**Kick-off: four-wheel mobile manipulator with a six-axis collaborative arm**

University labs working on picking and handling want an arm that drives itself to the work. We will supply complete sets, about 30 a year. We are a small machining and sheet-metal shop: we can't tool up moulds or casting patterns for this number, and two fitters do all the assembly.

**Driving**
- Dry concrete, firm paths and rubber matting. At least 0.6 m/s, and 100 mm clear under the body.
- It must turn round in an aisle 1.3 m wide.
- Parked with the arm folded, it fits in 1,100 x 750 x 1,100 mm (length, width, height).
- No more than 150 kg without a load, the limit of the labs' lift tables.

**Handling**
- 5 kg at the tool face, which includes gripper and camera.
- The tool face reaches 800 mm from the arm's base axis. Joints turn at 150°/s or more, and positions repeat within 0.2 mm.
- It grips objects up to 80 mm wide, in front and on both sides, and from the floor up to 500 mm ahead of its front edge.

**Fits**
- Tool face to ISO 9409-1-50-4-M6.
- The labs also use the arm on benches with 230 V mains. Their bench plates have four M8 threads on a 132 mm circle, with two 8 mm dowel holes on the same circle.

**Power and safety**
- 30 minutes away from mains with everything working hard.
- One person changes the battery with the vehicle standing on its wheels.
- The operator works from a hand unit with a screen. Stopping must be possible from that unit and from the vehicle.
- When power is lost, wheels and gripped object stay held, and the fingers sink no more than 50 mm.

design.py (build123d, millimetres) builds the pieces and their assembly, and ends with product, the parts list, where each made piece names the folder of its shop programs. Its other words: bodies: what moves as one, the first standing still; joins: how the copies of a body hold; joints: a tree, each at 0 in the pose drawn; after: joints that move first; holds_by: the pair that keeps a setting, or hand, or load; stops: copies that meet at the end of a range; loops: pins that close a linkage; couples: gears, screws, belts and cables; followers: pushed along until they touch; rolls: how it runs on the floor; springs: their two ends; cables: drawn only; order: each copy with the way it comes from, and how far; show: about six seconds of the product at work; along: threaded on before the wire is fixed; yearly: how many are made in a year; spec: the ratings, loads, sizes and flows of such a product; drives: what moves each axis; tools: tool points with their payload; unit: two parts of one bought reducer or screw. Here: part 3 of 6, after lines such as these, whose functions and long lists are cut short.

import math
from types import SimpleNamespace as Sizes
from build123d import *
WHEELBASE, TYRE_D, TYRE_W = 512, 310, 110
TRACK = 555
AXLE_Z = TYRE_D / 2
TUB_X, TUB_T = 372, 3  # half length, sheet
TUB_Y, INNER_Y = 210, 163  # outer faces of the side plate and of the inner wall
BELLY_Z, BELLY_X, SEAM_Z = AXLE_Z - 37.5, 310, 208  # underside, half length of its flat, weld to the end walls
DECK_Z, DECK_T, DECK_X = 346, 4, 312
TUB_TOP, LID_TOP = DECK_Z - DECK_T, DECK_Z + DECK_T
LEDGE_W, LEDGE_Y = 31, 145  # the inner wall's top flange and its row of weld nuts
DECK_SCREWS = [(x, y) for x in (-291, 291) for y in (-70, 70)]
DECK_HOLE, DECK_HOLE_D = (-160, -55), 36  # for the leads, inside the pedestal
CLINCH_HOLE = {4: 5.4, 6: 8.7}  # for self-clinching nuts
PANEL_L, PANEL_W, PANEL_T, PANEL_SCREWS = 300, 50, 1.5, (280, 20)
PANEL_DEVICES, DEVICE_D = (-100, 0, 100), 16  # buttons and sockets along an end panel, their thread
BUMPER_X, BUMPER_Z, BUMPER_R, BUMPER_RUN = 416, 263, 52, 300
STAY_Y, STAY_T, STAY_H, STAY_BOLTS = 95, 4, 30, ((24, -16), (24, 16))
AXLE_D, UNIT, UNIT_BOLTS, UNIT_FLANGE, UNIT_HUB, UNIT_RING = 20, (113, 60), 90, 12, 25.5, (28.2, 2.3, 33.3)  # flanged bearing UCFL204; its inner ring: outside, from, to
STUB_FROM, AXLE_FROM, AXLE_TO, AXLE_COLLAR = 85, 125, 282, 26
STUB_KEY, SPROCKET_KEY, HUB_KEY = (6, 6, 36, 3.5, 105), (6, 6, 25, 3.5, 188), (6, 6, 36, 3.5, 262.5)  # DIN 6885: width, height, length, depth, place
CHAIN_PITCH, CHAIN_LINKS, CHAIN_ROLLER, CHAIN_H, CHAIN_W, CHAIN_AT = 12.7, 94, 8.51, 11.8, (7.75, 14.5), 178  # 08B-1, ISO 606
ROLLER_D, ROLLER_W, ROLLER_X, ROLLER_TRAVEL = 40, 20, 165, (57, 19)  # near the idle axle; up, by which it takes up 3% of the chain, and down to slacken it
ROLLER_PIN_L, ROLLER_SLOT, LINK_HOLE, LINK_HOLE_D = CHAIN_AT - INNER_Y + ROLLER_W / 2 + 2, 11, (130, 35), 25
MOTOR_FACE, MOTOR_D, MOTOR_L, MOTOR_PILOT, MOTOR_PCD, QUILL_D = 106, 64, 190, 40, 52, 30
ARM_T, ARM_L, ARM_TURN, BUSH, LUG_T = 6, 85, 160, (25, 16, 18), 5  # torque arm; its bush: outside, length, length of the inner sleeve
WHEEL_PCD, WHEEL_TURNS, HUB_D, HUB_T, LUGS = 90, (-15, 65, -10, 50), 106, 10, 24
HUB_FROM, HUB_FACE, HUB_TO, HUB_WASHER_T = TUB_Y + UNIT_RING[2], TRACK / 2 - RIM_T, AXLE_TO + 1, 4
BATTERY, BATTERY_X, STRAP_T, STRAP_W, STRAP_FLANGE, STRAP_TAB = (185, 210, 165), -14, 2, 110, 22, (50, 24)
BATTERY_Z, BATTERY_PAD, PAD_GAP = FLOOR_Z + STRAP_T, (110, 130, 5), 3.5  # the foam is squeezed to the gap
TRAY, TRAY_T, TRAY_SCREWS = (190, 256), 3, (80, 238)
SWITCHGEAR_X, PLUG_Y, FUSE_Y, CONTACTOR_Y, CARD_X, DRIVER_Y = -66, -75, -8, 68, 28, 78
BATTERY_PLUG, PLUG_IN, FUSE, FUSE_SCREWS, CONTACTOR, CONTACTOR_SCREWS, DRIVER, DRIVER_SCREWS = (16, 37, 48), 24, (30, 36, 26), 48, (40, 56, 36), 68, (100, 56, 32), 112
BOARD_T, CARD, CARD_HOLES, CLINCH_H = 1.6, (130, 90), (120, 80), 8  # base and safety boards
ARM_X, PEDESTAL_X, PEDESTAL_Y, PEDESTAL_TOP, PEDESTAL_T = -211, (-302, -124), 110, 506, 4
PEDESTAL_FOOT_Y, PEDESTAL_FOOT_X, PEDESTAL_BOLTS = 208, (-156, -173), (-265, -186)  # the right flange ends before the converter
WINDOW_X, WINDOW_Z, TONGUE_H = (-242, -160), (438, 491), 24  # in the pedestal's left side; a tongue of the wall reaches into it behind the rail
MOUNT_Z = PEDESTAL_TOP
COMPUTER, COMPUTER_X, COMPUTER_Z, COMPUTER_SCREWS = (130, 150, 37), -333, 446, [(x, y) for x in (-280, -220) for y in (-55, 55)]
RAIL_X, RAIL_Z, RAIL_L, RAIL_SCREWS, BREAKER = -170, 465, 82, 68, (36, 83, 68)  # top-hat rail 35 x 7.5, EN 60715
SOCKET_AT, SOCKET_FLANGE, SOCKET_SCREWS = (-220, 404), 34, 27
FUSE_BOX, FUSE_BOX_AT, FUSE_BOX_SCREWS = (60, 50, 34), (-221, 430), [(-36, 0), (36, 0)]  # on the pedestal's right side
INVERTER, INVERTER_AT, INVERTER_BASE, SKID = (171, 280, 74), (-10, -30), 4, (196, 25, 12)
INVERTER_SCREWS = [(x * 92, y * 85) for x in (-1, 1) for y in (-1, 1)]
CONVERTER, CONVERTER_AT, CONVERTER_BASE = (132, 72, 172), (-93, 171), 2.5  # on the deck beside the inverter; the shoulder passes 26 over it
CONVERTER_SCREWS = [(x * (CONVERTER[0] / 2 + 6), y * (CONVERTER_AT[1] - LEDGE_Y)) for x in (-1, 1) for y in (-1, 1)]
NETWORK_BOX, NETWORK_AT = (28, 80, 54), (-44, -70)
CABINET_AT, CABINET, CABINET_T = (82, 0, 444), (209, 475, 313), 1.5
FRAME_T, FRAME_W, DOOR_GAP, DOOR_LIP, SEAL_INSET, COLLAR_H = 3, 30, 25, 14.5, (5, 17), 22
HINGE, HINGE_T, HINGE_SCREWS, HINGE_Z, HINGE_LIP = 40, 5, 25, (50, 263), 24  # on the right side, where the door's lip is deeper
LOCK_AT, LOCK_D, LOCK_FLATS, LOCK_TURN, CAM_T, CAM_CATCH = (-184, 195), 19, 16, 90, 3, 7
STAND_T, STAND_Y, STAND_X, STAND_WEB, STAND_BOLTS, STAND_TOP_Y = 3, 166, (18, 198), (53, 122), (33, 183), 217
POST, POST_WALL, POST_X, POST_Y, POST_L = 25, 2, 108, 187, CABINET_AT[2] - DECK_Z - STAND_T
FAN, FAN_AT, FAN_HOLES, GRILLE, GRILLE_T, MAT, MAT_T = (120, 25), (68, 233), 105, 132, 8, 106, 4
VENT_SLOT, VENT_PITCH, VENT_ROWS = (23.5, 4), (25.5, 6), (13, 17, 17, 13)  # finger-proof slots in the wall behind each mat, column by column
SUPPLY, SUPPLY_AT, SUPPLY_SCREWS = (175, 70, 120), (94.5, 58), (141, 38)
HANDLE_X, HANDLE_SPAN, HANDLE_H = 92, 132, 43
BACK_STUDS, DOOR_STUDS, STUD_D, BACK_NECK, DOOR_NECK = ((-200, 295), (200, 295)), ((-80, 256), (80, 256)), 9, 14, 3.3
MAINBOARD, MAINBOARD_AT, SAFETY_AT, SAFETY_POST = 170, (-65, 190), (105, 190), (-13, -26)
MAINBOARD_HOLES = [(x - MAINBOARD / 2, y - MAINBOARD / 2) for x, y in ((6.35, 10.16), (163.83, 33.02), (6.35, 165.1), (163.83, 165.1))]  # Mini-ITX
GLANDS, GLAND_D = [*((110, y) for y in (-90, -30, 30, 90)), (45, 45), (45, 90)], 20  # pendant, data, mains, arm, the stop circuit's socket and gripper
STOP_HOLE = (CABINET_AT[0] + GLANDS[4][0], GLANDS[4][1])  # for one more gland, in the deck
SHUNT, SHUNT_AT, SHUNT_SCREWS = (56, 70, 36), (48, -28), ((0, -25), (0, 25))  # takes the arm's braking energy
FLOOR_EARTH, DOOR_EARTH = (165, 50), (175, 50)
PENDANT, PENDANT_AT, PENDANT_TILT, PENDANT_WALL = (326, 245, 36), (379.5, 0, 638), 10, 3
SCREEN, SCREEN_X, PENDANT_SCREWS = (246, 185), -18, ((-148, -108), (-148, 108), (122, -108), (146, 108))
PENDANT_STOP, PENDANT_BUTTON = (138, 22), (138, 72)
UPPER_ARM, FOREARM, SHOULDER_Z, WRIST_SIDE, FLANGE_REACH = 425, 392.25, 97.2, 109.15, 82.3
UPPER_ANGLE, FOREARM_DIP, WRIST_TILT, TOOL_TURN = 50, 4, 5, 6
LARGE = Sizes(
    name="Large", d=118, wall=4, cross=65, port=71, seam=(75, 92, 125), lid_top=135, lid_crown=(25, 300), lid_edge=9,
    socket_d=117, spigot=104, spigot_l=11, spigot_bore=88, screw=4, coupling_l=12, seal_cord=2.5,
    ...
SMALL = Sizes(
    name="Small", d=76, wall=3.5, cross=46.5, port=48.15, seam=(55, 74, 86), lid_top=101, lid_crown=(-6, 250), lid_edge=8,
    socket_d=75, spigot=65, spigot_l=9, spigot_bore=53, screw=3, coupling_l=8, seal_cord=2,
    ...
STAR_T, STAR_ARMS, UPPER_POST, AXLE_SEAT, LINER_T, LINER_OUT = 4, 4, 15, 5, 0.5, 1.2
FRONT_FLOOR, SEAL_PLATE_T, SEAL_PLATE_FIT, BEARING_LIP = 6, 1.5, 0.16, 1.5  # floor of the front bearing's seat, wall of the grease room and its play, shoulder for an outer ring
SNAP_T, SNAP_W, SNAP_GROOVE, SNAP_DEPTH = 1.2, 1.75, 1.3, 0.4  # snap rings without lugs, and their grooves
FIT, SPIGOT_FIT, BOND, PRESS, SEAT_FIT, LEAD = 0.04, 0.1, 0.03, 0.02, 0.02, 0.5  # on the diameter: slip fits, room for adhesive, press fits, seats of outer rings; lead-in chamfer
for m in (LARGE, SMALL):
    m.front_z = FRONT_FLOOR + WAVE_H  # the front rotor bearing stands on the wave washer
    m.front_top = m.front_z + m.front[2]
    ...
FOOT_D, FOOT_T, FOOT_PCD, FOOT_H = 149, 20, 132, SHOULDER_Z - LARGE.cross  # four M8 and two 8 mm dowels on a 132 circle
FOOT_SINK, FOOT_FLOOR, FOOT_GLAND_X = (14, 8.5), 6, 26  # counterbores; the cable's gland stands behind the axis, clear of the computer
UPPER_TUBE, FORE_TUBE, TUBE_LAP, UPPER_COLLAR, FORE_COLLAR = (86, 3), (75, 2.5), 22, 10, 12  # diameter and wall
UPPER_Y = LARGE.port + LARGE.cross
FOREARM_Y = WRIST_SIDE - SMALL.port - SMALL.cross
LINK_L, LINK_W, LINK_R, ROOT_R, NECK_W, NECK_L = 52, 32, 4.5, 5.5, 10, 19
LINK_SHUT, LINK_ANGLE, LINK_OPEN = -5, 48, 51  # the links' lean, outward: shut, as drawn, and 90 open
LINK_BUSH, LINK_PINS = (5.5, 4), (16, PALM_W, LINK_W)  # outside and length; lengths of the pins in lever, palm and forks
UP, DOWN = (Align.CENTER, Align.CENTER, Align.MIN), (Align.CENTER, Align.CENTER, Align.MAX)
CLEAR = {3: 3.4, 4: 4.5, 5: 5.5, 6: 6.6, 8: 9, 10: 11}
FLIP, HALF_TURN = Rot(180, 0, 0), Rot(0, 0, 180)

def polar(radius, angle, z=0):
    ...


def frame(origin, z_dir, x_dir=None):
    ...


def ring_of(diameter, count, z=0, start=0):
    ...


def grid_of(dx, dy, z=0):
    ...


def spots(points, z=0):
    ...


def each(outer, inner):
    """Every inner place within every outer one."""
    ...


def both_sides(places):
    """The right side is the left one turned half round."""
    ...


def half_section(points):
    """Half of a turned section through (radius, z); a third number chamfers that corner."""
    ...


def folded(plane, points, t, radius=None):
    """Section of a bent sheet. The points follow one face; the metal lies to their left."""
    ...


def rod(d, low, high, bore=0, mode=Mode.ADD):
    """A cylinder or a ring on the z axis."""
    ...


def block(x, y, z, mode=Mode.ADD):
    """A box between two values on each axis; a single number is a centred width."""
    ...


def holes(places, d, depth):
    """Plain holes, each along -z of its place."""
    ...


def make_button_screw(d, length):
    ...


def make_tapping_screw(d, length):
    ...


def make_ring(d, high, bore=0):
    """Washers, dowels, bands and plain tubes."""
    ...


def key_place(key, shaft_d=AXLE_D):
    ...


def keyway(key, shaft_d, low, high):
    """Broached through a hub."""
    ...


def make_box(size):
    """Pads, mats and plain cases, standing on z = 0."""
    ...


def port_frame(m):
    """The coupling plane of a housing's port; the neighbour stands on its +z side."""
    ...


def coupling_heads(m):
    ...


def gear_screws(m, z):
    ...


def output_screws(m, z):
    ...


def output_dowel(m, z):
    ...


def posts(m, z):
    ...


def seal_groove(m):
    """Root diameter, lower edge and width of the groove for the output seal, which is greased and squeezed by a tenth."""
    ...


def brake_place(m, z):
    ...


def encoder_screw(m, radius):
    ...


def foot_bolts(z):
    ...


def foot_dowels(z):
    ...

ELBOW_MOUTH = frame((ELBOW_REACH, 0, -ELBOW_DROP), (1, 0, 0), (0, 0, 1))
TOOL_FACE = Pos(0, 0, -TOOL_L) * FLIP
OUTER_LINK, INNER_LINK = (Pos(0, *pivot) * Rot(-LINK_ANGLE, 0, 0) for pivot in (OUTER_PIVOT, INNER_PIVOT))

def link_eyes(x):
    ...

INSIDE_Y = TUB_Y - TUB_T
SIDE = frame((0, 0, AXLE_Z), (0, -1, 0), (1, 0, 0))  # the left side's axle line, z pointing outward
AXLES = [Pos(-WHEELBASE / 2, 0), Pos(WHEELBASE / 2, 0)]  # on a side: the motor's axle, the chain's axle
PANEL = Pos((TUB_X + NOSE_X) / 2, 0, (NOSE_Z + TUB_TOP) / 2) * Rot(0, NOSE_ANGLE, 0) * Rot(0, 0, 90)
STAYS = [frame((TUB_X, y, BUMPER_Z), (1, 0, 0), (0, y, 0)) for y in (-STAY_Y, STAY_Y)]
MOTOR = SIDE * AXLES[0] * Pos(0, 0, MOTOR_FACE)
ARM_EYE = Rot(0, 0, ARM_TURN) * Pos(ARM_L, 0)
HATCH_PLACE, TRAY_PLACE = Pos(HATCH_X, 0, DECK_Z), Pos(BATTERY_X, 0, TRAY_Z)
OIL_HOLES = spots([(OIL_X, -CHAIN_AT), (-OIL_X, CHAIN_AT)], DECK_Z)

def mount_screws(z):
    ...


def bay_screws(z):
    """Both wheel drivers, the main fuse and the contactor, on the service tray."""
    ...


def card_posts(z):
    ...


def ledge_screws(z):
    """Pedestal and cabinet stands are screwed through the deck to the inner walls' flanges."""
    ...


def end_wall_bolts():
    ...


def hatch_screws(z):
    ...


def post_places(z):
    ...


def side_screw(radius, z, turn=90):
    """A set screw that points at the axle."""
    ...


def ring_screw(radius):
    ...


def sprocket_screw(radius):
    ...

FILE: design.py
def make_roller():
    return make_ring(ROLLER_D, ROLLER_W, 17.05)


def make_roller_pin():
    """The roller's fixed part, from the inner wall's outer face; screw and nut clamp it on the wall."""
    low = CHAIN_AT - INNER_Y - ROLLER_W / 2
    with BuildPart() as pin:
        rod(17, 0, ROLLER_PIN_L, 10.2)
        rod(30, 0, low - 0.1, 10.2)
        rod(24, low + ROLLER_W + 0.1, ROLLER_PIN_L, 10.2)
        rod(15, 0, 1.5, mode=Mode.SUBTRACT)  # room for the screw's neck
    return pin.part


def motor_screws(z):
    return ring_of(MOTOR_PCD, 6, z)


def make_gearmotor():
    """From its face inward: planetary gearhead, brushless motor, brake and encoder. It rides on the axle's stub, so nothing has to be lined up."""
    with BuildPart() as motor:
        rod(MOTOR_PILOT, 0, 4)
        for d, low, high in ((MOTOR_D, -74, 0), (MOTOR_D - 3, -152, -74), (MOTOR_D - 8, -MOTOR_L, -152)):
            revolve(half_section([(0, low), (d / 2, low, 1), (d / 2, high), (0, high)]), Axis.Z)
        block(26, (20, 38), (-148, -118))  # terminal box
        holes(Pos(0, 0, 4), QUILL_D + 0.05, 32)
        holes(motor_screws(0), 5, 10)
    return motor.part


def quill_screw(radius):
    return side_screw(radius, AXLE_FROM - 4.5, 0)


def make_motor_shaft():
    """The gearhead's hollow output."""
    bore, outside = AXLE_D / 2, QUILL_D / 2
    with BuildPart() as shaft:
        revolve(half_section([(0, STUB_FROM - 5), (outside, STUB_FROM - 5), (outside, AXLE_FROM, LEAD), (bore, AXLE_FROM, LEAD), (bore, STUB_FROM), (0, STUB_FROM)]), Axis.Z)
        keyway(STUB_KEY, AXLE_D, STUB_FROM, AXLE_FROM)
        holes(quill_screw(outside), 5, 6)
    return shaft.part


def make_torque_arm():
    """Screwed to the gearhead; its eye is held in rubber."""
    eye = BUSH[0] / 2 + 7
    with BuildPart() as arm:
        with BuildSketch():
            Circle(MOTOR_D / 2)
            with Locations(Rot(0, 0, ARM_TURN) * Pos(ARM_L / 2, 0)):
                SlotCenterToCenter(ARM_L, 2 * eye)
        extrude(amount=ARM_T)
        holes(Pos(0, 0, ARM_T), MOTOR_PILOT + 0.4, ARM_T)
        holes(motor_screws(ARM_T), CLEAR[5], ARM_T)
        holes(ARM_EYE * Pos(0, 0, ARM_T), BUSH[0], ARM_T)
    return arm.part


def make_torque_bush():
    """Rubber between two steel sleeves, about its middle."""
    outside, length, sleeve = BUSH
    with BuildPart() as bush:
        revolve(half_section([(8, -length / 2), (outside / 2 + 0.025, -length / 2, LEAD), (outside / 2 + 0.025, length / 2, LEAD), (8, length / 2)]), Axis.Z)
        rod(16, -sleeve / 2, sleeve / 2, 10.1)
    return bush.part


def make_torque_lug():
    """Welded on the belly's slope, about the axle. The bush's screw finds its place in the slot."""
    corner = Vector(WHEELBASE / 2 - BELLY_X, BELLY_Z - AXLE_Z) + Vector(math.tan(math.radians(22.5)), 1) * TUB_T
    foot = [corner + polar(s, 135) for s in (24, 78)]
    with BuildPart() as lug:
        with BuildSketch() as outline:
            Polygon(foot[0], foot[0] + Vector(8, 8), (foot[0].X + 8, 48), (foot[1].X + 8, 48), (foot[1].X + 8, foot[1].Y + 8), foot[1], align=None)
            fillet(outline.vertices().group_by(Axis.Y)[-1], 8)
            with Locations(ARM_EYE):
                SlotCenterToCenter(4, 10.5, mode=Mode.SUBTRACT)
        extrude(amount=LUG_T)
    return lug.part


# ---------------------------------------------------------------- Power and control in the tub
def plug_socket(place):
    with Locations(place):
        Box(BATTERY_PLUG[0] + 0.1, BATTERY_PLUG[1] + 0.1, PLUG_IN, align=DOWN, mode=Mode.SUBTRACT)


def make_battery():
    """It is lifted out through the deck's hatch by a grip in its top."""
    with BuildPart() as battery:
        with BuildSketch():
            RectangleRounded(*BATTERY[:2], 8)
        extrude(amount=BATTERY[2])
        fillet(battery.edges().group_by(Axis.Z)[0], 3)
        plug_socket(Pos(SWITCHGEAR_X, PLUG_Y, BATTERY[2]))
        block(70, 100, (BATTERY[2] - 30, BATTERY[2]), Mode.SUBTRACT)
        block(20, 100, (BATTERY[2] - 10, BATTERY[2]))
    return battery.part


def make_battery_plug():
    """The battery's is pulled first, through the service tray, and leaves everything dead. The inverter has the same one."""
    deep, wide, high = BATTERY_PLUG
    with BuildPart() as plug:
        block(deep, wide, (0, high))
        block(deep + 12, wide, (high - 5, high))  # grip
    return plug.part


def make_battery_strap():
    """A cradle, welded on the belly. Its legs hold the battery across and carry the service tray; its two tabs hold the battery lengthwise."""
    x, y, high = BATTERY[0] / 2 + 1, BATTERY[1] / 2 + 1, BATTERY[2] + PAD_GAP
    line = [(y + STRAP_FLANGE, high), (y, high), (y, 0), (-y, 0), (-y, high), (-y - STRAP_FLANGE, high)]
    with BuildPart() as strap:
        extrude(folded(Plane.YZ, line, STRAP_T), STRAP_W / 2, both=True)
        extrude(folded(Plane.XZ, [(x, STRAP_TAB[1]), (x, 0), (-x, 0), (-x, STRAP_TAB[1])], STRAP_T), STRAP_TAB[0] / 2, both=True)
        holes(grid_of(*TRAY_SCREWS, high), CLEAR[6], STRAP_T)
    return strap.part


def make_service_tray():
    """Holds the battery down and carries main fuse, contactor, drivers and base board, right under the deck's hatch. It lifts out on its slack leads."""
    with BuildPart() as tray:
        with BuildSketch():
            RectangleRounded(*TRAY, 8)
            with Locations((SWITCHGEAR_X, PLUG_Y)):
                RectangleRounded(BATTERY_PLUG[0] + 8, BATTERY_PLUG[1] + 8, 3, mode=Mode.SUBTRACT)
        extrude(amount=-TRAY_T)
        holes(grid_of(*TRAY_SCREWS), CLEAR[6], TRAY_T)
        holes(bay_screws(0), 4, TRAY_T)
        holes(card_posts(0), 4.2, TRAY_T)
    return tray.part


def card_screws(z=0, *more):
    return grid_of(*CARD_HOLES, z) + spots(more, z)


def make_card(*more):
    """The base board and the safety board have the same outline; the latter has one more post, by its terminals."""
    with BuildPart() as card:
        with BuildSketch():
            RectangleRounded(*CARD, 3)
        extrude(amount=BOARD_T)
        holes(card_screws(BOARD_T, *more), 3.2, BOARD_T)
    return card.part


def make_footed_case(size, screws, fins=0, base=2):
    """A bought case on a base with holes for M4."""
    with BuildPart() as case:
        Box(*size, align=UP)
        block(max(size[0], *(2 * x + 12 for x, _ in screws)), max(size[1], *(2 * y + 12 for _, y in screws)), (0, base))
        holes(spots(sorted({(side * x, side * y) for x, y in screws for side in (-1, 1)}), base), CLEAR[4], base)
        if fins:
            with Locations((0, 0, size[2])), GridLocations(size[0] / fins, 1, fins - 1, 1):
                Box(size[0] / fins / 2, size[1], 8, mode=Mode.SUBTRACT)
    return case.part


def make_panel_device(head_d, rise, deep, d=DEVICE_D, bore=0):
    """Button, socket or gland: a collar on the panel and a threaded body behind it."""
    with BuildPart() as device:
        rod(d, -deep, 0)
        rod(d + 4, 0, 3)
        revolve(half_section([(0, 3), (head_d / 2, 3), (head_d / 2, rise, 1), (0, rise)]), Axis.Z)
        if bore:
            holes(Pos(0, 0, rise), bore, rise + deep)
    return device.part


def make_bend_guard():
    """A gland with a tapered sleeve."""
    bore = 5.25
    with BuildPart() as guard:
        revolve(half_section([(bore, -9), (DEVICE_D / 2, -9), (DEVICE_D / 2, 0), (11, 0), (11, 5), (8.5, 36, 1), (bore, 36)]), Axis.Z)
    return guard.part


def make_mushroom(d):
    with BuildPart() as head:
        revolve(half_section([(0, 0), (6, 0), (d / 2, 3), (d / 2, 11, 2.5), (0, 11)]), Axis.Z)
    return head.part


# ---------------------------------------------------------------- Pedestal and deck equipment
NEAR_WALL = frame((0, -PEDESTAL_Y, 0), (0, -1, 0), (1, 0, 0))  # x along the vehicle, y up
RAIL = NEAR_WALL * Pos(RAIL_X, RAIL_Z)
SOCKET = NEAR_WALL * Pos(*SOCKET_AT)
FUSES = frame((FUSE_BOX_AT[0], PEDESTAL_Y, FUSE_BOX_AT[1]), (0, 1, 0), (1, 0, 0))
PEDESTAL_IN = PEDESTAL_Y - PEDESTAL_T
FOOT_DOWELS = each(Pos(ARM_X, 0), foot_dowels(PEDESTAL_TOP))
BOND_SCREW = frame((PEDESTAL_X[0], -80, 410), (-1, 0, 0), (0, 0, -1))  # bonds the vehicle to the inverter's earth


def rail_screws(z):
    return spots([(-RAIL_SCREWS / 2, 0), (RAIL_SCREWS / 2, 0)], z)


def make_pedestal():
    y, top, (front, rear) = PEDESTAL_IN, PEDESTAL_TOP - PEDESTAL_T, PEDESTAL_X
    line = [(-PEDESTAL_FOOT_Y, DECK_Z), (-y, DECK_Z), (-y, top), (y, top), (y, DECK_Z), (PEDESTAL_FOOT_Y, DECK_Z)]
    with BuildPart() as pedestal:
        extrude(folded(Plane.YZ.offset(front), line, PEDESTAL_T), rear - front, dir=(1, 0, 0))
        for side, end in zip((-1, 1), PEDESTAL_FOOT_X):
            block((end, rear), (side * (PEDESTAL_Y + 20), side * PEDESTAL_FOOT_Y), (DECK_Z, DECK_Z + PEDESTAL_T), Mode.SUBTRACT)
        with BuildSketch(Plane(NEAR_WALL)) as window:
            with Locations((WINDOW_X[0], WINDOW_Z[0])):
                Rectangle(WINDOW_X[1] - WINDOW_X[0], WINDOW_Z[1] - WINDOW_Z[0], align=Align.MIN)
            with Locations((RAIL_X, RAIL_Z)):
                Rectangle(RAIL_L, TONGUE_H, mode=Mode.SUBTRACT)
            fillet(window.vertices(), 2)
        extrude(amount=-PEDESTAL_T, mode=Mode.SUBTRACT)
        holes(ledge_screws(DECK_Z + PEDESTAL_T)[:4], CLEAR[6], PEDESTAL_T)
        holes(Pos(ARM_X + FOOT_GLAND_X, 0, PEDESTAL_TOP), 32, PEDESTAL_T)
        holes(FOOT_DOWELS[0], 8 + SEAT_FIT, PEDESTAL_T)
        with BuildSketch(Plane(FOOT_DOWELS[1])):
            SlotCenterToCenter(2, 8.2, rotation=90)  # the second dowel only sets the angle
        extrude(amount=-PEDESTAL_T, mode=Mode.SUBTRACT)
        holes(each(Pos(ARM_X, 0), foot_bolts(PEDESTAL_TOP)), CLEAR[8], PEDESTAL_T)
        holes(SOCKET, 23, PEDESTAL_T)
        holes(each(SOCKET, grid_of(SOCKET_SCREWS, SOCKET_SCREWS)), 3, PEDESTAL_T)
        holes(each(RAIL, rail_screws(0)) + each(FUSES, spots(FUSE_BOX_SCREWS)), 4, PEDESTAL_T)
    return pedestal.part


def make_pedestal_front():
    low, high = DECK_Z + 1, PEDESTAL_TOP - PEDESTAL_T
    with BuildPart() as front:
        with BuildSketch(Plane.YZ.offset(PEDESTAL_X[0])):
            with Locations((0, (low + high) / 2)):
                RectangleRounded(2 * PEDESTAL_IN, high - low, PEDESTAL_T + 1)
            with Locations((0, COMPUTER_Z + COMPUTER[2] / 2)):
                RectangleRounded(COMPUTER[1] + 3, COMPUTER[2] + 3, 2, mode=Mode.SUBTRACT)
        extrude(amount=PEDESTAL_T)
        holes(BOND_SCREW, CLEAR[4], PEDESTAL_T)
    return front.part


def make_shelf():
    with BuildPart() as shelf:
        block((PEDESTAL_X[0] + PEDESTAL_T, COMPUTER_X + COMPUTER[0] - 3), 2 * PEDESTAL_IN, (COMPUTER_Z - PEDESTAL_T, COMPUTER_Z))
        holes(spots(COMPUTER_SCREWS, COMPUTER_Z), CLEAR[4], PEDESTAL_T)
    return shelf.part


def make_computer():
    with BuildPart() as computer:
        with BuildSketch(Plane.YZ.offset(COMPUTER_X)):
            with Locations((0, COMPUTER_Z + COMPUTER[2] / 2)):
                RectangleRounded(*COMPUTER[1:], 2)
        extrude(amount=COMPUTER[0])
        with Locations((COMPUTER_X, 0, COMPUTER_Z + 14)), GridLocations(1, 24, 1, 5):
            Box(8, 14, 7, mode=Mode.SUBTRACT)  # ports
        holes(each(spots(COMPUTER_SCREWS, COMPUTER_Z), FLIP), 4, 8)
    return computer.part


def make_rail():
    with BuildPart() as rail:
        extrude(folded(Plane.YZ, [(-17.5, 6.5), (-13.5, 6.5), (-13.5, 0), (13.5, 0), (13.5, 6.5), (17.5, 6.5)], 1, 0.4), RAIL_L / 2, both=True)
        holes(rail_screws(1), CLEAR[4], 1)
    return rail.part


def rail_clip(width):
    """The hooks round the top-hat rail's lips."""
    block(width, 35.1, (6.45, 7.55), Mode.SUBTRACT)
    block(width, 31, (0, 7.55), Mode.SUBTRACT)


def make_breaker():
    wide, high, deep = BREAKER
    with BuildPart() as breaker:
        block(wide, high, (3, 47))
        block(wide, 45, (3, deep))
        rail_clip(wide)
        block(0.6, high, (45, deep), Mode.SUBTRACT)  # between the poles
        holes(grid_of(wide / 2, 64, 47), 7, 6)
        with Locations(*grid_of(wide / 2, high, 28)):
            Box(8, 6, 10, mode=Mode.SUBTRACT)  # terminal mouths
    return breaker.part


def make_breaker_lever():
    with BuildPart() as lever:
        for x in (-9, 9):
            block((x - 5, x + 5), (-18, -4), (BREAKER[2], BREAKER[2] + 6))
        block(BREAKER[0] - 1, (-21, -14), (BREAKER[2] + 4, BREAKER[2] + 11))
    return lever.part


def make_end_stop():
    with BuildPart() as stop:
        block(8, 45, (3, 36))
        rail_clip(8)
        holes(Pos(0, 0, 36), 5, 8)
    return stop.part


def make_flange_socket():
    with BuildPart() as socket:
        with BuildSketch():
            RectangleRounded(SOCKET_FLANGE, SOCKET_FLANGE, 3)
        extrude(amount=2)
        rod(22.5, -16, 12)
        holes(Pos(0, 0, 12), 19, 4)
        holes(ring_of(10, 4, 8, 45), 2.5, 5)
        holes(grid_of(SOCKET_SCREWS, SOCKET_SCREWS, 2), CLEAR[3], 2)
    return socket.part


INVERTER_FACE = frame((0, -INVERTER[1] / 2, INVERTER[2] / 2), (0, -1, 0), (1, 0, 0))
OUTLET = Pos(-6, -3)
INLET = frame((20, INVERTER[1] / 2, INVERTER[2] / 2), (0, 1, 0), (0, 0, 1))  # for 24 V

def make_inverter():
    wide, long, high = INVERTER
    with BuildPart() as inverter:
        add(make_footed_case(INVERTER, INVERTER_SCREWS, base=INVERTER_BASE))
        with BuildSketch(Plane(INVERTER_FACE)):
            for x, y, count in ((-55, -12, 6), (-46, 14, 3), (37, -15, 5), (37, 14, 5)):
                with Locations((x, y)), GridLocations(6, 12, count, 2):
                    Rectangle(3, 10)  # vents
            with Locations((-64, 15)):
                Rectangle(14, 21)  # switch
            with Locations((63, -16)):
                Rectangle(15, 13)  # USB
        extrude(amount=-5, mode=Mode.SUBTRACT)
        with Locations(*each(INVERTER_FACE, grid_of(wide - 11, high - 11))):
            add(make_tapping_screw(2.9, 6))  # the case's own screws
        with BuildSketch(Plane(INVERTER_FACE * OUTLET)):
            with Locations((0, 4)):
                RectangleRounded(54, 58, 5)
        extrude(amount=3)
        holes(INVERTER_FACE * OUTLET * Pos(0, 0, 3), 36, 14)
        plug_socket(INLET)
        with Locations(*each(INVERTER_FACE, spots([(66, y) for y in (-1, 8, 17)]))):
            Cylinder(2, 3)  # lamps
    return inverter.part


def make_mains_plug():
    with BuildPart() as plug:
        rod(36, -11, 3)
        revolve(half_section([(0, 3), (20, 3), (20, 12, 2), (13, 24, 2), (0, 24)]), Axis.Z)
    return plug.part


def skid_holes():
    return spots([(x, 0) for x, y in INVERTER_SCREWS if y > 0], SKID[2])


def make_skid():
    with BuildPart() as skid:
        Box(*SKID, align=UP)
        holes(skid_holes(), CLEAR[4], SKID[2])
    return skid.part


def make_converter():
    """In a folded steel case on two feet; its 24 V terminals are high on its rear side."""
    long, wide, high = CONVERTER
    with BuildPart() as case:
        Box(*CONVERTER, align=UP)
        fillet(case.edges().filter_by(Axis.Y).group_by(Axis.Z)[-1], 2)
        block(long + 24, wide, (0, CONVERTER_BASE))
        holes(spots(CONVERTER_SCREWS, CONVERTER_BASE), CLEAR[4], CONVERTER_BASE)
        block((long / 2 - 6, long / 2), (-30, 2), (high - 22, high - 6), Mode.SUBTRACT)
        with Locations((0, wide / 2, high / 2)), GridLocations(10, 1, 11, 1):
            Box(4, 4, high - 60, mode=Mode.SUBTRACT)  # vents
    return case.part


def make_network_box():
    with BuildPart() as box:
        add(make_box(NETWORK_BOX))
        with Locations((0, -NETWORK_BOX[1] / 2, 16), (0, -NETWORK_BOX[1] / 2, 36)):
            Box(14, 16, 12, mode=Mode.SUBTRACT)
    return box.part


# ---------------------------------------------------------------- Cabinet and pendant
DEEP, WIDE, HIGH = CABINET
DOOR_X = DEEP + DOOR_GAP
CABINET_SIDES = [frame((0, y * WIDE / 2, 0), (0, y, 0), (-y, 0, 0)) for y in (-1, 1)]
FAN_PLACES = [side * Pos(-y * FAN_AT[0], FAN_AT[1]) for side, y in zip(CABINET_SIDES, (-1, 1))]
SUPPLY_PLACES = [side * Pos(-y * SUPPLY_AT[0], SUPPLY_AT[1]) for side, y in zip(CABINET_SIDES, (-1, 1))]
BACK = frame((0, 0, 0), (1, 0, 0), (0, 1, 0))  # x across the cabinet, y up, z toward the door
OPENING = BACK * Pos(0, HIGH / 2)
HANDLE_SCREWS = [(HANDLE_X, y * HANDLE_SPAN / 2) for y in (-1, 1)]
FLOOR_BOLTS = [(x, y * STAND_TOP_Y) for x in STAND_BOLTS for y in (-1, 1)]
HINGE_PLACES = [frame((DEEP + (DOOR_GAP + CABINET_T - HINGE_LIP) / 2, WIDE / 2, z), (0, 1, 0), (1, 0, 0)) for z in HINGE_Z]


def hinge_screws(side, z):
    """On the cabinet's leaf (-1) or the door's (1)."""
    return spots([(side * HINGE_SCREWS / 2, y * HINGE_SCREWS / 2) for y in (-1, 1)], z)


def make_stand():
    """One of the two feet that raise the cabinet over its cables; the cabinet is screwed on from below, outside the deck's edge."""
    high, middle, half = CABINET_AT[2] - DECK_Z, sum(STAND_X) / 2, (STAND_X[1] - STAND_X[0]) / 2
    line = [(-STAND_TOP_Y - 10, high - STAND_T), (-STAND_Y - STAND_T, high - STAND_T), (-STAND_Y - STAND_T, 0), (14 - LEDGE_Y, 0)]
    with BuildPart() as stand:
        extrude(folded(Plane.YZ, line, STAND_T), half, both=True)
        with BuildSketch(Plane.XZ):
            with Locations((-half - 20, high / 2), (half + 20, high / 2)):
                RectangleRounded(2 * (half + 20 + STAND_WEB[0] - middle), high - 36, 10)
        extrude(amount=TUB_Y, mode=Mode.SUBTRACT)
        holes(spots([(x - middle, -LEDGE_Y) for x in STAND_BOLTS], STAND_T), CLEAR[6], STAND_T)
        holes(spots([(0, -POST_Y), *((x - middle, -STAND_TOP_Y) for x in STAND_BOLTS)], high), CLEAR[6], STAND_T)
    return stand.part


def make_post():
    with BuildPart() as post:
        with BuildSketch():
            RectangleRounded(POST, POST, 0.5)
        extrude(amount=POST_L)
        block(POST - 2 * POST_WALL, POST - 2 * POST_WALL, (0, POST_L), Mode.SUBTRACT)
    return post.part


def vent_slots():
    middle = lambda k, count: k - (count - 1) / 2
    return spots([(middle(c, len(VENT_ROWS)) * VENT_PITCH[0], middle(r, rows) * VENT_PITCH[1]) for c, rows in enumerate(VENT_ROWS) for r in range(rows)])


def make_cabinet_shell():
    with BuildPart() as shell:
        extrude(folded(Plane.YZ, [(WIDE / 2, 0), (WIDE / 2, HIGH), (-WIDE / 2, HIGH), (-WIDE / 2, 0)], CABINET_T), DEEP, dir=(1, 0, 0))
        with Locations(*each(FAN_PLACES, vent_slots())):
            Box(*VENT_SLOT, 4 * CABINET_T, mode=Mode.SUBTRACT)
        holes(each(FAN_PLACES, grid_of(FAN_HOLES, FAN_HOLES)), CLEAR[3], CABINET_T)
        holes(each(SUPPLY_PLACES, grid_of(*SUPPLY_SCREWS)), CLEAR[4], CABINET_T)
        holes(spots(HANDLE_SCREWS, HIGH), CLEAR[6], CABINET_T)
        holes(each(HINGE_PLACES, hinge_screws(-1, 0)), CLINCH_HOLE[4], CABINET_T)
    return shell.part


def cabinet_standoffs(z):
    return each(BACK, each(Pos(MAINBOARD_AT), spots(MAINBOARD_HOLES, z)) + each(Pos(SAFETY_AT), card_screws(z, SAFETY_POST)))


def make_cabinet_tray():
    """Back and floor."""
    y, top = WIDE / 2 - CABINET_T, HIGH - CABINET_T
    with BuildPart() as tray:
        extrude(folded(Plane.XZ, [(0, top), (0, 0), (DEEP, 0)], CABINET_T), y, both=True)
        fillet(tray.edges().filter_by(Axis.X).group_by(Axis.Z)[-1], 2)
        holes(cabinet_standoffs(CABINET_T), 4.2, CABINET_T)
        holes(each(BACK, spots(BACK_STUDS, CABINET_T)) + each(Pos(SHUNT_AT), spots(SHUNT_SCREWS, CABINET_T)), CLEAR[4], CABINET_T)
        holes(Pos(*FLOOR_EARTH, CABINET_T), 4, CABINET_T)
        holes(spots(FLOOR_BOLTS, CABINET_T), CLINCH_HOLE[6], CABINET_T)
        holes(each(Pos(-CABINET_AT[0], 0), post_places(CABINET_T)), 11, CABINET_T)  # the heads of the post screws locate the cabinet
        holes(spots(GLANDS, CABINET_T), GLAND_D + 0.3, CABINET_T)
    return tray.part


def make_door_frame():
    with BuildPart() as part:
        with BuildSketch():
            RectangleRounded(WIDE - 2 * CABINET_T, HIGH - 2 * CABINET_T, 2)
            RectangleRounded(WIDE - 2 * FRAME_W, HIGH - 2 * FRAME_W, 10, mode=Mode.SUBTRACT)
        extrude(amount=FRAME_T)
    return part.part


def make_door_collar():
    """Half of the steel upstand behind the seal, which closes the gap to the door."""
    x, y = WIDE / 2 - SEAL_INSET[1] - 0.2, HIGH / 2 - SEAL_INSET[1] - 0.2
    with BuildPart() as collar:
        extrude(folded(Plane.XY, [(x, 0.2), (x, y), (-x, y), (-x, 0.2)], CABINET_T), COLLAR_H, dir=(0, 0, 1))
    return collar.part


def make_door_seal():
    """Foam strip 35 high, as it lies squeezed by the door."""
    with BuildPart() as seal:
        with BuildSketch():
            RectangleRounded(WIDE - 2 * SEAL_INSET[0], HIGH - 2 * SEAL_INSET[0], 12)
            RectangleRounded(WIDE - 2 * SEAL_INSET[1], HIGH - 2 * SEAL_INSET[1], 3, mode=Mode.SUBTRACT)
        extrude(amount=DOOR_GAP)
    return seal.part


DOOR_EARTH_HOLE = Pos(DOOR_EARTH[0], DOOR_EARTH[1] - HIGH / 2, CABINET_T)


def lock_outline(play):
    """A thread with two flats."""
    with BuildSketch() as outline:
        Circle((LOCK_D + play) / 2)
        Rectangle(LOCK_FLATS + play, 2 * LOCK_D, mode=Mode.INTERSECT)
    return outline.face()


def make_door():
    """A shallow pan; its inner face is z = 0."""
    corner = 2 * CABINET_T + 0.5
    with BuildPart() as door:
        for plane, span, run, lip in ((Plane.XZ, WIDE, HIGH, HINGE_LIP), (Plane.YZ, HIGH, WIDE, DOOR_LIP)):
            line = [(span / 2, CABINET_T - lip), (span / 2, CABINET_T), (-span / 2, CABINET_T), (-span / 2, CABINET_T - DOOR_LIP)]
            extrude(folded(plane, line, CABINET_T), run / 2 - corner, both=True)
        extrude(Pos(LOCK_AT[0], LOCK_AT[1] - HIGH / 2) * lock_outline(0.3), CABINET_T, dir=(0, 0, 1), mode=Mode.SUBTRACT)
        holes(spots([(x, y - HIGH / 2) for x, y in DOOR_STUDS], CABINET_T), CLEAR[4], CABINET_T)
        holes(door_hinge_holes(), CLINCH_HOLE[4], CABINET_T)
        holes(DOOR_EARTH_HOLE, 4, CABINET_T)
    return door.part


def door_hinge_holes():
    return each((OPENING * Pos(0, 0, DOOR_X)).inverse(), each(HINGE_PLACES, hinge_screws(1, 0)))


def make_hinge_leaf(side):
    """The cabinet's leaf (-1) has the outer knuckles and the pin. The leaves meet when the door has turned half round."""
    knuckle, pin = HINGE_T - 0.5, 2
    spans = [(-HINGE / 4 + 0.1, HINGE / 4 - 0.1)] if side > 0 else [(-HINGE / 2, -HINGE / 4), (HINGE / 4, HINGE / 2)]
    with BuildPart() as leaf:
        block((side * (knuckle + 0.2), side * HINGE / 2), HINGE, (0, HINGE_T))
        fillet(leaf.edges().filter_by(Axis.Z).group_by(Axis.X)[-1 if side > 0 else 0], 4)
        for low, high in spans:
            block((0, side * HINGE_T), (low, high), (HINGE_T - knuckle, HINGE_T))
            with Locations(Pos(0, (low + high) / 2, HINGE_T) * Rot(90, 0, 0)):
                Cylinder(knuckle, high - low)
        with Locations(Pos(0, 0, HINGE_T) * Rot(90, 0, 0)):
            Cylinder(pin + 0.03 * (side > 0), HINGE, mode=Mode.SUBTRACT if side > 0 else Mode.ADD)
        with Locations(*hinge_screws(side, HINGE_T)):
            CounterSinkHole(CLEAR[4] / 2, 1.12 * 4, counter_sink_angle=90)
    return leaf.part


CAM_Z = -CABINET_T - DOOR_GAP - FRAME_T  # from the door's outer face to the back of the frame


def make_lock_case():
    with BuildPart() as case:
        extrude(lock_outline(0), -CAM_Z - 0.5, dir=(0, 0, -1))
        revolve(half_section([(0, 0), (11.5, 0), (11.5, 3.5, 1.5), (0, 3.5)]), Axis.Z)
        rod(12.1, CAM_Z, 4, mode=Mode.SUBTRACT)
    return case.part


def make_lock_barrel():
    with BuildPart() as barrel:
        rod(12, CAM_Z, 3.5)
        block(8, 8, (CAM_Z - CAM_T + 0.2, CAM_Z))
        block(1.6, 8, (-10, 4), Mode.SUBTRACT)  # for the key
        holes(Pos(0, 0, CAM_Z - CAM_T + 0.2) * FLIP, 4, 10)
    return barrel.part


def make_lock_cam():
    """Catches behind the door frame."""
    reach = WIDE / 2 - FRAME_W + LOCK_AT[0] + CAM_CATCH
    with BuildPart() as cam:
        with BuildSketch(Plane.XY.offset(CAM_Z)):
            with Locations((9 - (reach + 9) / 2, 0)):
                RectangleRounded(reach + 9, 18, 5)
            Rectangle(8.1, 8.1, mode=Mode.SUBTRACT)
        extrude(amount=-CAM_T)
        chamfer(cam.faces().sort_by(Axis.Z)[-1].outer_wire().edges(), 1.5)  # lead-in
    return cam.part


def make_lock_screw():
    """With a captive washer."""
    with BuildPart() as screw:
        rod(13, 0, 1)
        with Locations((0, 0, 1)):
            add(make_button_screw(4, 9))
    return screw.part


def make_stud(neck):
    """The pendant hangs by its keyholes on two of these; two longer ones are there to hang the cabinet on a wall."""
    with BuildPart() as stud:
        revolve(half_section([(0, 0), (STUD_D / 2, 0), (STUD_D / 2, neck), (6.5, neck), (6.5, neck + 4, 1), (0, neck + 4)]), Axis.Z)
        holes(Pos(0, 0, neck + 4), 4, neck + 4)
    return stud.part


def make_handle():
    with BuildPart() as handle:
        with BuildSketch(Plane.YZ):
            RectangleRounded(HANDLE_SPAN + 26, 2 * HANDLE_H, 18)
            RectangleRounded(HANDLE_SPAN - 24, 2 * HANDLE_H - 24, 12, mode=Mode.SUBTRACT)
        extrude(amount=19, both=True)
        with BuildSketch(Plane.XZ):
            Polygon((-19, 0), (19, 0), (11, HANDLE_H + 1), (-11, HANDLE_H + 1), align=None)
        extrude(amount=HANDLE_SPAN, both=True, mode=Mode.INTERSECT)
        holes(each(spots([(0, y) for _, y in HANDLE_SCREWS]), FLIP), 6, 12)
    return handle.part


def octagon(size, corner):
    a, b = size / 2, size / 2 - corner
    return Face(Wire.make_polygon([(a, -b), (a, b), (b, a), (-b, a), (-a, b), (-a, -b), (-b, -a), (b, -a)]))


def make_grille():
    """Five swept spokes hold the filter mat against the wall."""
    with BuildPart() as grille:
        with BuildSketch():
            RectangleRounded(GRILLE, GRILLE, 10)
        extrude(amount=GRILLE_T)
        chamfer(grille.edges().group_by(Axis.Z)[-1], 2)
        extrude(octagon(MAT + 4, 14), GRILLE_T, dir=(0, 0, 1), mode=Mode.SUBTRACT)
        with BuildSketch(Plane.XY.offset(MAT_T)):
            Circle(12)
            with PolarLocations(0, 5, start_angle=5):
                add(spoke())
            Rectangle(MAT + 12, MAT + 12, mode=Mode.INTERSECT)
        extrude(amount=GRILLE_T - MAT_T - 1)
        holes(each(grid_of(FAN_HOLES, FAN_HOLES), FLIP), 4, GRILLE_T - 1.5)  # for heat-set inserts
    return grille.part


def spoke():
    with BuildSketch() as arc:
        with BuildLine():
            for r in (0, 2.4):
                ThreePointArc((0, 8 + r), (36, 18 + r), (74, -8 + 1.5 * r))
            Line((0, 8), (0, 10.4))
            Line((74, -8), (74, -4.4))
        make_face()
    return arc.sketch


def make_filter_mat():
    with BuildPart() as mat:
        extrude(octagon(MAT + 3.6, 14), MAT_T, dir=(0, 0, 1))
    return mat.part


def make_fan_frame():
    size, deep = FAN
    with BuildPart() as fan:
        with BuildSketch():
            RectangleRounded(size, size, 6)
            Circle(size / 2 - 3, mode=Mode.SUBTRACT)
        extrude(amount=deep)
        rod(42, 0, 3)
        block(size - 4, 5, (0, 3))
        block(5, size - 4, (0, 3))
        rod(8, 0, 18)
        holes(grid_of(FAN_HOLES, FAN_HOLES, deep), 4.3, deep)
    return fan.part


def make_fan_rotor():
    with BuildPart() as rotor:
        with PolarLocations(36, 7), Locations(Pos(0, 0, 14) * Rot(35, 0, 0)):
            Box(36, 28, 1.4)
        rod(42, 4, 24)
        rod(8.05, 4, 18, mode=Mode.SUBTRACT)
    return rotor.part


def make_supply():
    with BuildPart() as supply:
        Box(*SUPPLY, align=DOWN)
        with Locations((0, SUPPLY[1] / 2, -SUPPLY[2] / 2)), GridLocations(10, 1, 14, 1):
            Box(4, 4, 80, mode=Mode.SUBTRACT)
        holes(grid_of(*SUPPLY_SCREWS), 4, 8)
    return supply.part


def make_shunt():
    with BuildPart() as shunt:
        Box(*SHUNT, align=UP)
        with Locations((0, 0, SHUNT[2])), GridLocations(8, 1, 6, 1):
            Box(4, SHUNT[1], 20, mode=Mode.SUBTRACT)
        holes(each(spots(SHUNT_SCREWS), FLIP), 4, 8)
    return shunt.part


def make_mainboard():
    with BuildPart() as board:
        block(MAINBOARD, MAINBOARD, (0, BOARD_T))
        block((-30, 30), (-20, 40), (0, 26))  # heat sink
        block((-65, 65), (-84, -62), (0, 20))  # ports
        holes(spots(MAINBOARD_HOLES, BOARD_T), 3.96, BOARD_T)
    return board.part


PENDANT_PLACE = Pos(PENDANT_AT) * Rot(0, -PENDANT_TILT, 0) * BACK  # z out of the screen
ON_END = Rot(0, 0, 45) * Rot(0, -90, 0)
DOOR_FACE = Pos(CABINET_AT) * BACK * Pos(0, 0, DOOR_X + CABINET_T)
PENDANT_HANGER = PENDANT_PLACE.inverse() * DOOR_FACE
PENDANT_CABLE = PENDANT_HANGER * frame((-100, 91, 28), (0, -1, 0))


def pendant_outline(inset):
    """Wider at the top."""
    x, y = PENDANT[0] / 2 - inset, PENDANT[1] / 2 - inset
    outline = Face(Wire.make_polygon([(-x, -y), (x - 24, -y), (x, 0), (x, y), (-x, y)]))
    return outline.fillet_2d(14 - inset, outline.vertices())


def on_end(shell):
    """The pendant's shells stand as they do in the printer: on end, across its diagonal."""
    with BuildPart() as piece:
        add(ON_END * shell)
    return piece.part


def make_pendant_front():
    deep = PENDANT[2] - PENDANT_WALL
    with BuildPart() as front:
        extrude(pendant_outline(0), deep, dir=(0, 0, -1))
        fillet(front.edges().group_by(Axis.Z)[-1], 5)
        extrude(Pos(0, 0, -PENDANT_WALL) * pendant_outline(PENDANT_WALL + 1), deep, dir=(0, 0, -1), mode=Mode.SUBTRACT)
        with Locations(*spots(PENDANT_SCREWS, -1)):
            Cylinder(4.5, deep - 1, align=DOWN)
        holes(each(spots(PENDANT_SCREWS, -deep), FLIP), 2.8, 14)
        with Locations((SCREEN_X, 0)):
            Box(*SCREEN, 10, mode=Mode.SUBTRACT)
        holes(spots((PENDANT_STOP, PENDANT_BUTTON)), DEVICE_D + 0.4, PENDANT_WALL)
        for wide, long, z in ((6, 18, -21), (10, 4, -12)):
            with Locations((-PENDANT[0] / 2, 0, z)), GridLocations(1, 60, 1, 4):
                Box(4, wide, long, mode=Mode.SUBTRACT)  # notches, each a T
    return on_end(front.part)


def pendant_hump(inset):
    """The wedge that holds the screen tilted off the door."""
    with BuildPart() as hump:
        with BuildSketch(Plane(PENDANT_HANGER).offset(inset)):
            with Locations((-12, 191)):
                RectangleRounded(240 - 2 * inset, 200 - 2 * inset, 12 - inset)
        extrude(amount=70)
        split(bisect_by=Plane.XY.offset(inset + 0.5 - PENDANT[2]), keep=Keep.BOTTOM)
    return hump.part


def keyhole():
    """About the seated stud. On each side a free finger, 2 wide and 9 long to its catch, gives way with about 4 N."""
    half, finger, root, tip = STUD_D / 2 + 0.25, 2, 7, -4.5
    with BuildSketch() as hole:
        with Locations((0, -6.2)):
            SlotCenterToCenter(12, 2 * half, rotation=90)
        with Locations((0, -12)):
            Circle(7)
        with Locations((0, tip - 0.75)):
            Rectangle(2 * (half + finger + 1.5), 1.5)  # frees the fingers' tips
        for side in (-1, 1):
            for x, wide in ((half - 0.5, 1), (half + finger + 0.75, 1.5)):
                with Locations((side * x, (root + tip - 1.5) / 2)):
                    SlotOverall(root - tip + 1.5, wide, rotation=90)
            with Locations((side * (STUD_D / 2 - 0.3 + 1.2), -2.25)):
                Circle(1.2, mode=Mode.SUBTRACT)  # catches 0.3 behind the stud's neck
    return hole.sketch


def make_pendant_back():
    top = PENDANT_WALL - PENDANT[2]
    with BuildPart() as back:
        extrude(Pos(0, 0, top) * pendant_outline(0.5), PENDANT_WALL, dir=(0, 0, -1))
        add(pendant_hump(0))
        add(pendant_hump(PENDANT_WALL), mode=Mode.SUBTRACT)
        with BuildSketch(Plane(PENDANT_HANGER)), Locations(*DOOR_STUDS):
            add(keyhole())
        extrude(amount=PENDANT_WALL, mode=Mode.SUBTRACT)
        holes(spots(PENDANT_SCREWS, top), 3.9, PENDANT_WALL)
        holes(PENDANT_CABLE, DEVICE_D + 0.4, PENDANT_WALL)
    return on_end(back.part)


# ---------------------------------------------------------------- The pose
ACROSS = Vector(0, 1, 0)
UPPER_WAY = Vector(1, 0, 0).rotate(Axis.Y, -UPPER_ANGLE)
FORE_WAY = Vector(-1, 0, 0).rotate(Axis.Y, -FOREARM_DIP)
WRIST_WAY = Vector(1, 0, 0).rotate(Axis.Y, WRIST_TILT)
SHOULDER = Vector(ARM_X, 0, MOUNT_Z + SHOULDER_Z)
ELBOW = SHOULDER + UPPER_WAY * UPPER_ARM
WRIST = ELBOW + FORE_WAY * FOREARM
HAND = WRIST + ACROSS * WRIST_SIDE - WRIST_WAY * (SMALL.port + SMALL.cross)
POSE = (0, -UPPER_ANGLE, UPPER_ANGLE - FOREARM_DIP - 180, 90 - FOREARM_DIP - WRIST_TILT, -90, TOOL_TURN)  # from the controller's zero
MODULES = [LARGE] * 3 + [SMALL] * 3
CASES = [frame(crossing, lid_way, port_way) * Pos(0, 0, -m.cross) for m, (crossing, lid_way, port_way) in zip(MODULES, [
    (SHOULDER, (0, 0, 1), ACROSS),
    (SHOULDER + ACROSS * UPPER_Y, ACROSS, UPPER_WAY),
    (ELBOW + ACROSS * UPPER_Y, ACROSS, -UPPER_WAY),
    (WRIST + ACROSS * FOREARM_Y, -ACROSS, -FORE_WAY),
    (WRIST + ACROSS * WRIST_SIDE, WRIST_WAY, -ACROSS),
    (HAND, WRIST_WAY.cross(ACROSS), WRIST_WAY)])]
PORTS = [case * port_frame(m) for m, case in zip(MODULES, CASES)]
OUTPUTS = [Pos(ARM_X, 0, MOUNT_Z + FOOT_H), PORTS[0], frame(CASES[2].position, ACROSS, FORE_WAY), PORTS[4], PORTS[5], CASES[5] * Rot(0, 0, TOOL_TURN)]
GRIPPER = OUTPUTS[5] * TOOL_FACE
TUBES = [PORTS[1] * Pos(0, 0, UPPER_COLLAR), OUTPUTS[2] * ELBOW_MOUTH]
OUTER_LINKS, INNER_LINKS = (each(GRIPPER, both_sides(link)) for link in (OUTER_LINK, INNER_LINK))
JAWS = each(INNER_LINKS, Pos(0, 0, LINK_L) * Rot(LINK_ANGLE, 0, 0))
SIDES = both_sides(SIDE)  # left, right
CORNERS = each(SIDES, AXLES)  # left front and rear, right rear and front
WHEELS = [corner * Rot(0, 0, turn) for corner, turn in zip(CORNERS, WHEEL_TURNS)]
DRIVEN, IDLE, MOTORS = WHEELS[::2], WHEELS[1::2], both_sides(MOTOR)
MOUNTS, MOUNT_RINGS = (each(axles, Pos(0, 0, INNER_Y - TUB_T) * FLIP * HALF_TURN) + each(axles, Pos(0, 0, TUB_Y)) for axles in (CORNERS, WHEELS))
PANELS = both_sides(PANEL * Pos(0, 0, PANEL_T))  # rear, front
DEVICES = each(PANELS, spots([(x, 0) for x in PANEL_DEVICES]))
BOX = Pos(CABINET_AT)
INVERTER_PLACE = Pos(*INVERTER_AT, LID_TOP + SKID[2])
STOPS = [DEVICES[0], PENDANT_PLACE * Pos(PENDANT_STOP)]
FLOOR_GLANDS = each(BOX, each(spots(GLANDS), FLIP))
HINGES, LOCK = each(BOX, HINGE_PLACES), DOOR_FACE * Pos(LOCK_AT)
EARTHS = [BOX * Pos(FLOOR_EARTH), DOOR_FACE * Pos(DOOR_EARTH) * FLIP]
NUTS = {  # by the sheet that carries them
    "Tub nut": {"Battery strap-1": each(TRAY_PLACE, each(grid_of(*TRAY_SCREWS, -TRAY_T - STRAP_T), FLIP))}, "Mount nut": {},
    "Clinch nut": {"Deck-1": each(post_places(TUB_TOP) + hatch_screws(-DECK_T), FLIP), "Cabinet tray-1": each(BOX, spots(FLOOR_BOLTS, CABINET_T))},
    "Hinge nut": {sheet: each(HINGES, each(hinge_screws(side, -CABINET_T), FLIP)) for sheet, side in (("Cabinet shell-1", -1), ("Door-1", 1))}}
for n, turn in enumerate((Rot(), HALF_TURN), 1):
    NUTS["Tub nut"] |= {f"Inner wall-{n}": [nut for nut in each(ledge_screws(TUB_TOP - TUB_T), FLIP) if (turn * nut).position.Y < 0],
                        f"End wall-{n}": each(turn, each(end_wall_bolts(), Pos(0, 0, -TUB_T) * FLIP))}
    NUTS["Mount nut"] |= {f"Inner wall-{n}": each(turn * SIDE, each(AXLES, mount_screws(INNER_Y))), f"Side plate-{n}": each(turn * SIDE, each(AXLES, each(mount_screws(INSIDE_Y), FLIP)))}
DECK_GLAND, FOOT_GLAND = Pos(*STOP_HOLE, DECK_Z), Pos(ARM_X + FOOT_GLAND_X, 0, MOUNT_Z) * FLIP
TIES = [PORTS[3] * Pos(0, 0, 18) * Rot(0, 0, -90), PORTS[3] * Pos(0, 0, 213) * Rot(0, 0, 90), PORTS[1] * Pos(0, 0, 16) * Rot(0, 0, 180)]
COUPLER = [(-48, 84, 746), (-85, 84, 714)]  # its two ends, in the tool cables


def module_places(m):
    """Where a joint's pieces sit: those that go with the housing, the rotor, the output, the axle's top, the brake's plunger and its collar."""
    here, on_board = [Pos()], lambda r, turn: Rot(0, 0, turn) * Pos(r, 0, m.board_top)
    front, rear, brake = [Pos(0, 0, m.front_z)], [Pos(0, 0, m.rear_z)], [brake_place(m, m.board_top)]
    _, low, width = seal_groove(m)
    case = {"housing": here, "stator": here, "gear case": here, "gear screw": gear_screws(m, m.gear_z[1]), "seal plate": here, "shaft seal": [Pos(0, 0, m.gear_z[2])],
            "rear flange": here, "rear bearing": rear, "bore ring": [Pos(0, 0, m.rear_z - SNAP_T)], "brake post": [brake_place(m, m.pilot_z)],
            "lower standoff": posts(m, m.flange_top), "joint board": [Pos(0, 0, m.board_z)], "axle bush": [Pos(0, 0, m.board_z)], "brake solenoid": brake, "brake spring": [brake_place(m, m.flange_top)],
            "plug": [on_board(*at) for at in (m.axle_plug, m.port_plug, m.leads)],
            "upper standoff": posts(m, m.board_top), "lid seal": here, "lid": here, "lid screw": posts(m, m.board_top + UPPER_POST + 3)}
    rotor = {"rotor shaft": here, "rotor": here, "wave generator": here, "front bearing inner": front, "rear bearing inner": rear, "shaft ring": [Pos(0, 0, m.rear_top)],
             "tolerance ring": [Pos(0, 0, m.star_z + 0.5)], "brake star": [Pos(0, 0, m.star_z)], "rotor encoder ring": [Pos(0, 0, m.star_z + STAR_T)]}
    output = {"gear output": here, "output flange": here, "output screw": output_screws(m, 0), "output dowel": [output_dowel(m, 0)], "output seal": [Pos(0, 0, low + width / 2)], "front bearing": front,
              "wave washer": [Pos(0, 0, FRONT_FLOOR)], "hollow axle": here, "axle liner": [Pos(0, 0, -LINER_OUT)], "band": here, "slide ring": [Pos(0, 0, -m.slide_w)], "coupling screw": coupling_heads(m)}
    top = {"output encoder ring": here, "encoder set screw": [encoder_screw(m, m.axle[0] / 2 + 4)]}
    return case, rotor, output, top, {"brake pin": brake}, {"brake collar": [brake_place(m, 0)]}


def bushes(*widths):
    """Two in each eye of a link, flush with its sides."""
    return [eye * turn * Pos(0, 0, width / 2 - LINK_BUSH[1]) for eye, width in zip(link_eyes(0), widths) for turn in (Rot(), FLIP)]


AT = {
    # tub
    "Belly": [Pos()], "End wall": both_sides(Pos()), "Side plate": both_sides(Pos()), "Inner wall": both_sides(Pos()), "Deck": [Pos()],
    "Deck screw": spots(DECK_SCREWS, DECK_Z), "Grommet": [Pos(*DECK_HOLE, DECK_Z)],
    **{name: sum(sheets.values(), []) for name, sheets in NUTS.items()}, "Hatch lid": [Pos()], "Hatch screw": hatch_screws(DECK_T), "Oil plug": OIL_HOLES,
    "Bumper": both_sides(frame((BUMPER_X, 0, BUMPER_Z), (1, 0, 0), ACROSS)), "Bumper stay": both_sides(STAYS), "Bumper screw": both_sides(each(STAYS, spots(STAY_BOLTS, STAY_T))),
    "End panel": both_sides(PANEL), "Panel screw": each(PANELS, grid_of(*PANEL_SCREWS)),
    "Stop switch": STOPS, "Stop head": each(STOPS, Pos(0, 0, 9)), "Power button": [DEVICES[1], PENDANT_PLACE * Pos(PENDANT_BUTTON)], "Panel socket": DEVICES[2:],
    "Panel nut": each(DEVICES, Pos(0, 0, -PANEL_T) * FLIP) + each([*each(PENDANT_PLACE, spots((PENDANT_STOP, PENDANT_BUTTON))), PENDANT_PLACE * PENDANT_CABLE], Pos(0, 0, -PENDANT_WALL) * FLIP),
    # running gear
    "Wheel bearing": MOUNTS, "Mount screw": each(MOUNTS, mount_screws(UNIT_FLANGE)), "Wheel bearing inner": MOUNT_RINGS, "Bearing set screw": each(MOUNT_RINGS, ring_screw(AXLE_D / 2 + 5)),
    "Axle": DRIVEN, "Idle axle": IDLE, "Stub key": each(DRIVEN, key_place(STUB_KEY)), "Hub key": each(WHEELS, key_place(HUB_KEY)),
    "Sprocket": WHEELS, "Sprocket key": each(WHEELS, key_place(SPROCKET_KEY)), "Sprocket set screw": each(WHEELS, sprocket_screw(AXLE_D / 2 - SPROCKET_KEY[3] + SPROCKET_KEY[1] + 6)),
    "Hub": WHEELS, "Hub washer": each(WHEELS, Pos(0, 0, HUB_TO)), "Hub screw": each(WHEELS, Pos(0, 0, HUB_TO + HUB_WASHER_T)),
    "Rim half": each(WHEELS, [Pos(0, 0, TRACK / 2) * FLIP, Pos(0, 0, TRACK / 2)]), "Tyre": each(WHEELS, Pos(0, 0, TRACK / 2)), "Inner tube": each(WHEELS, Pos(0, 0, TRACK / 2)),
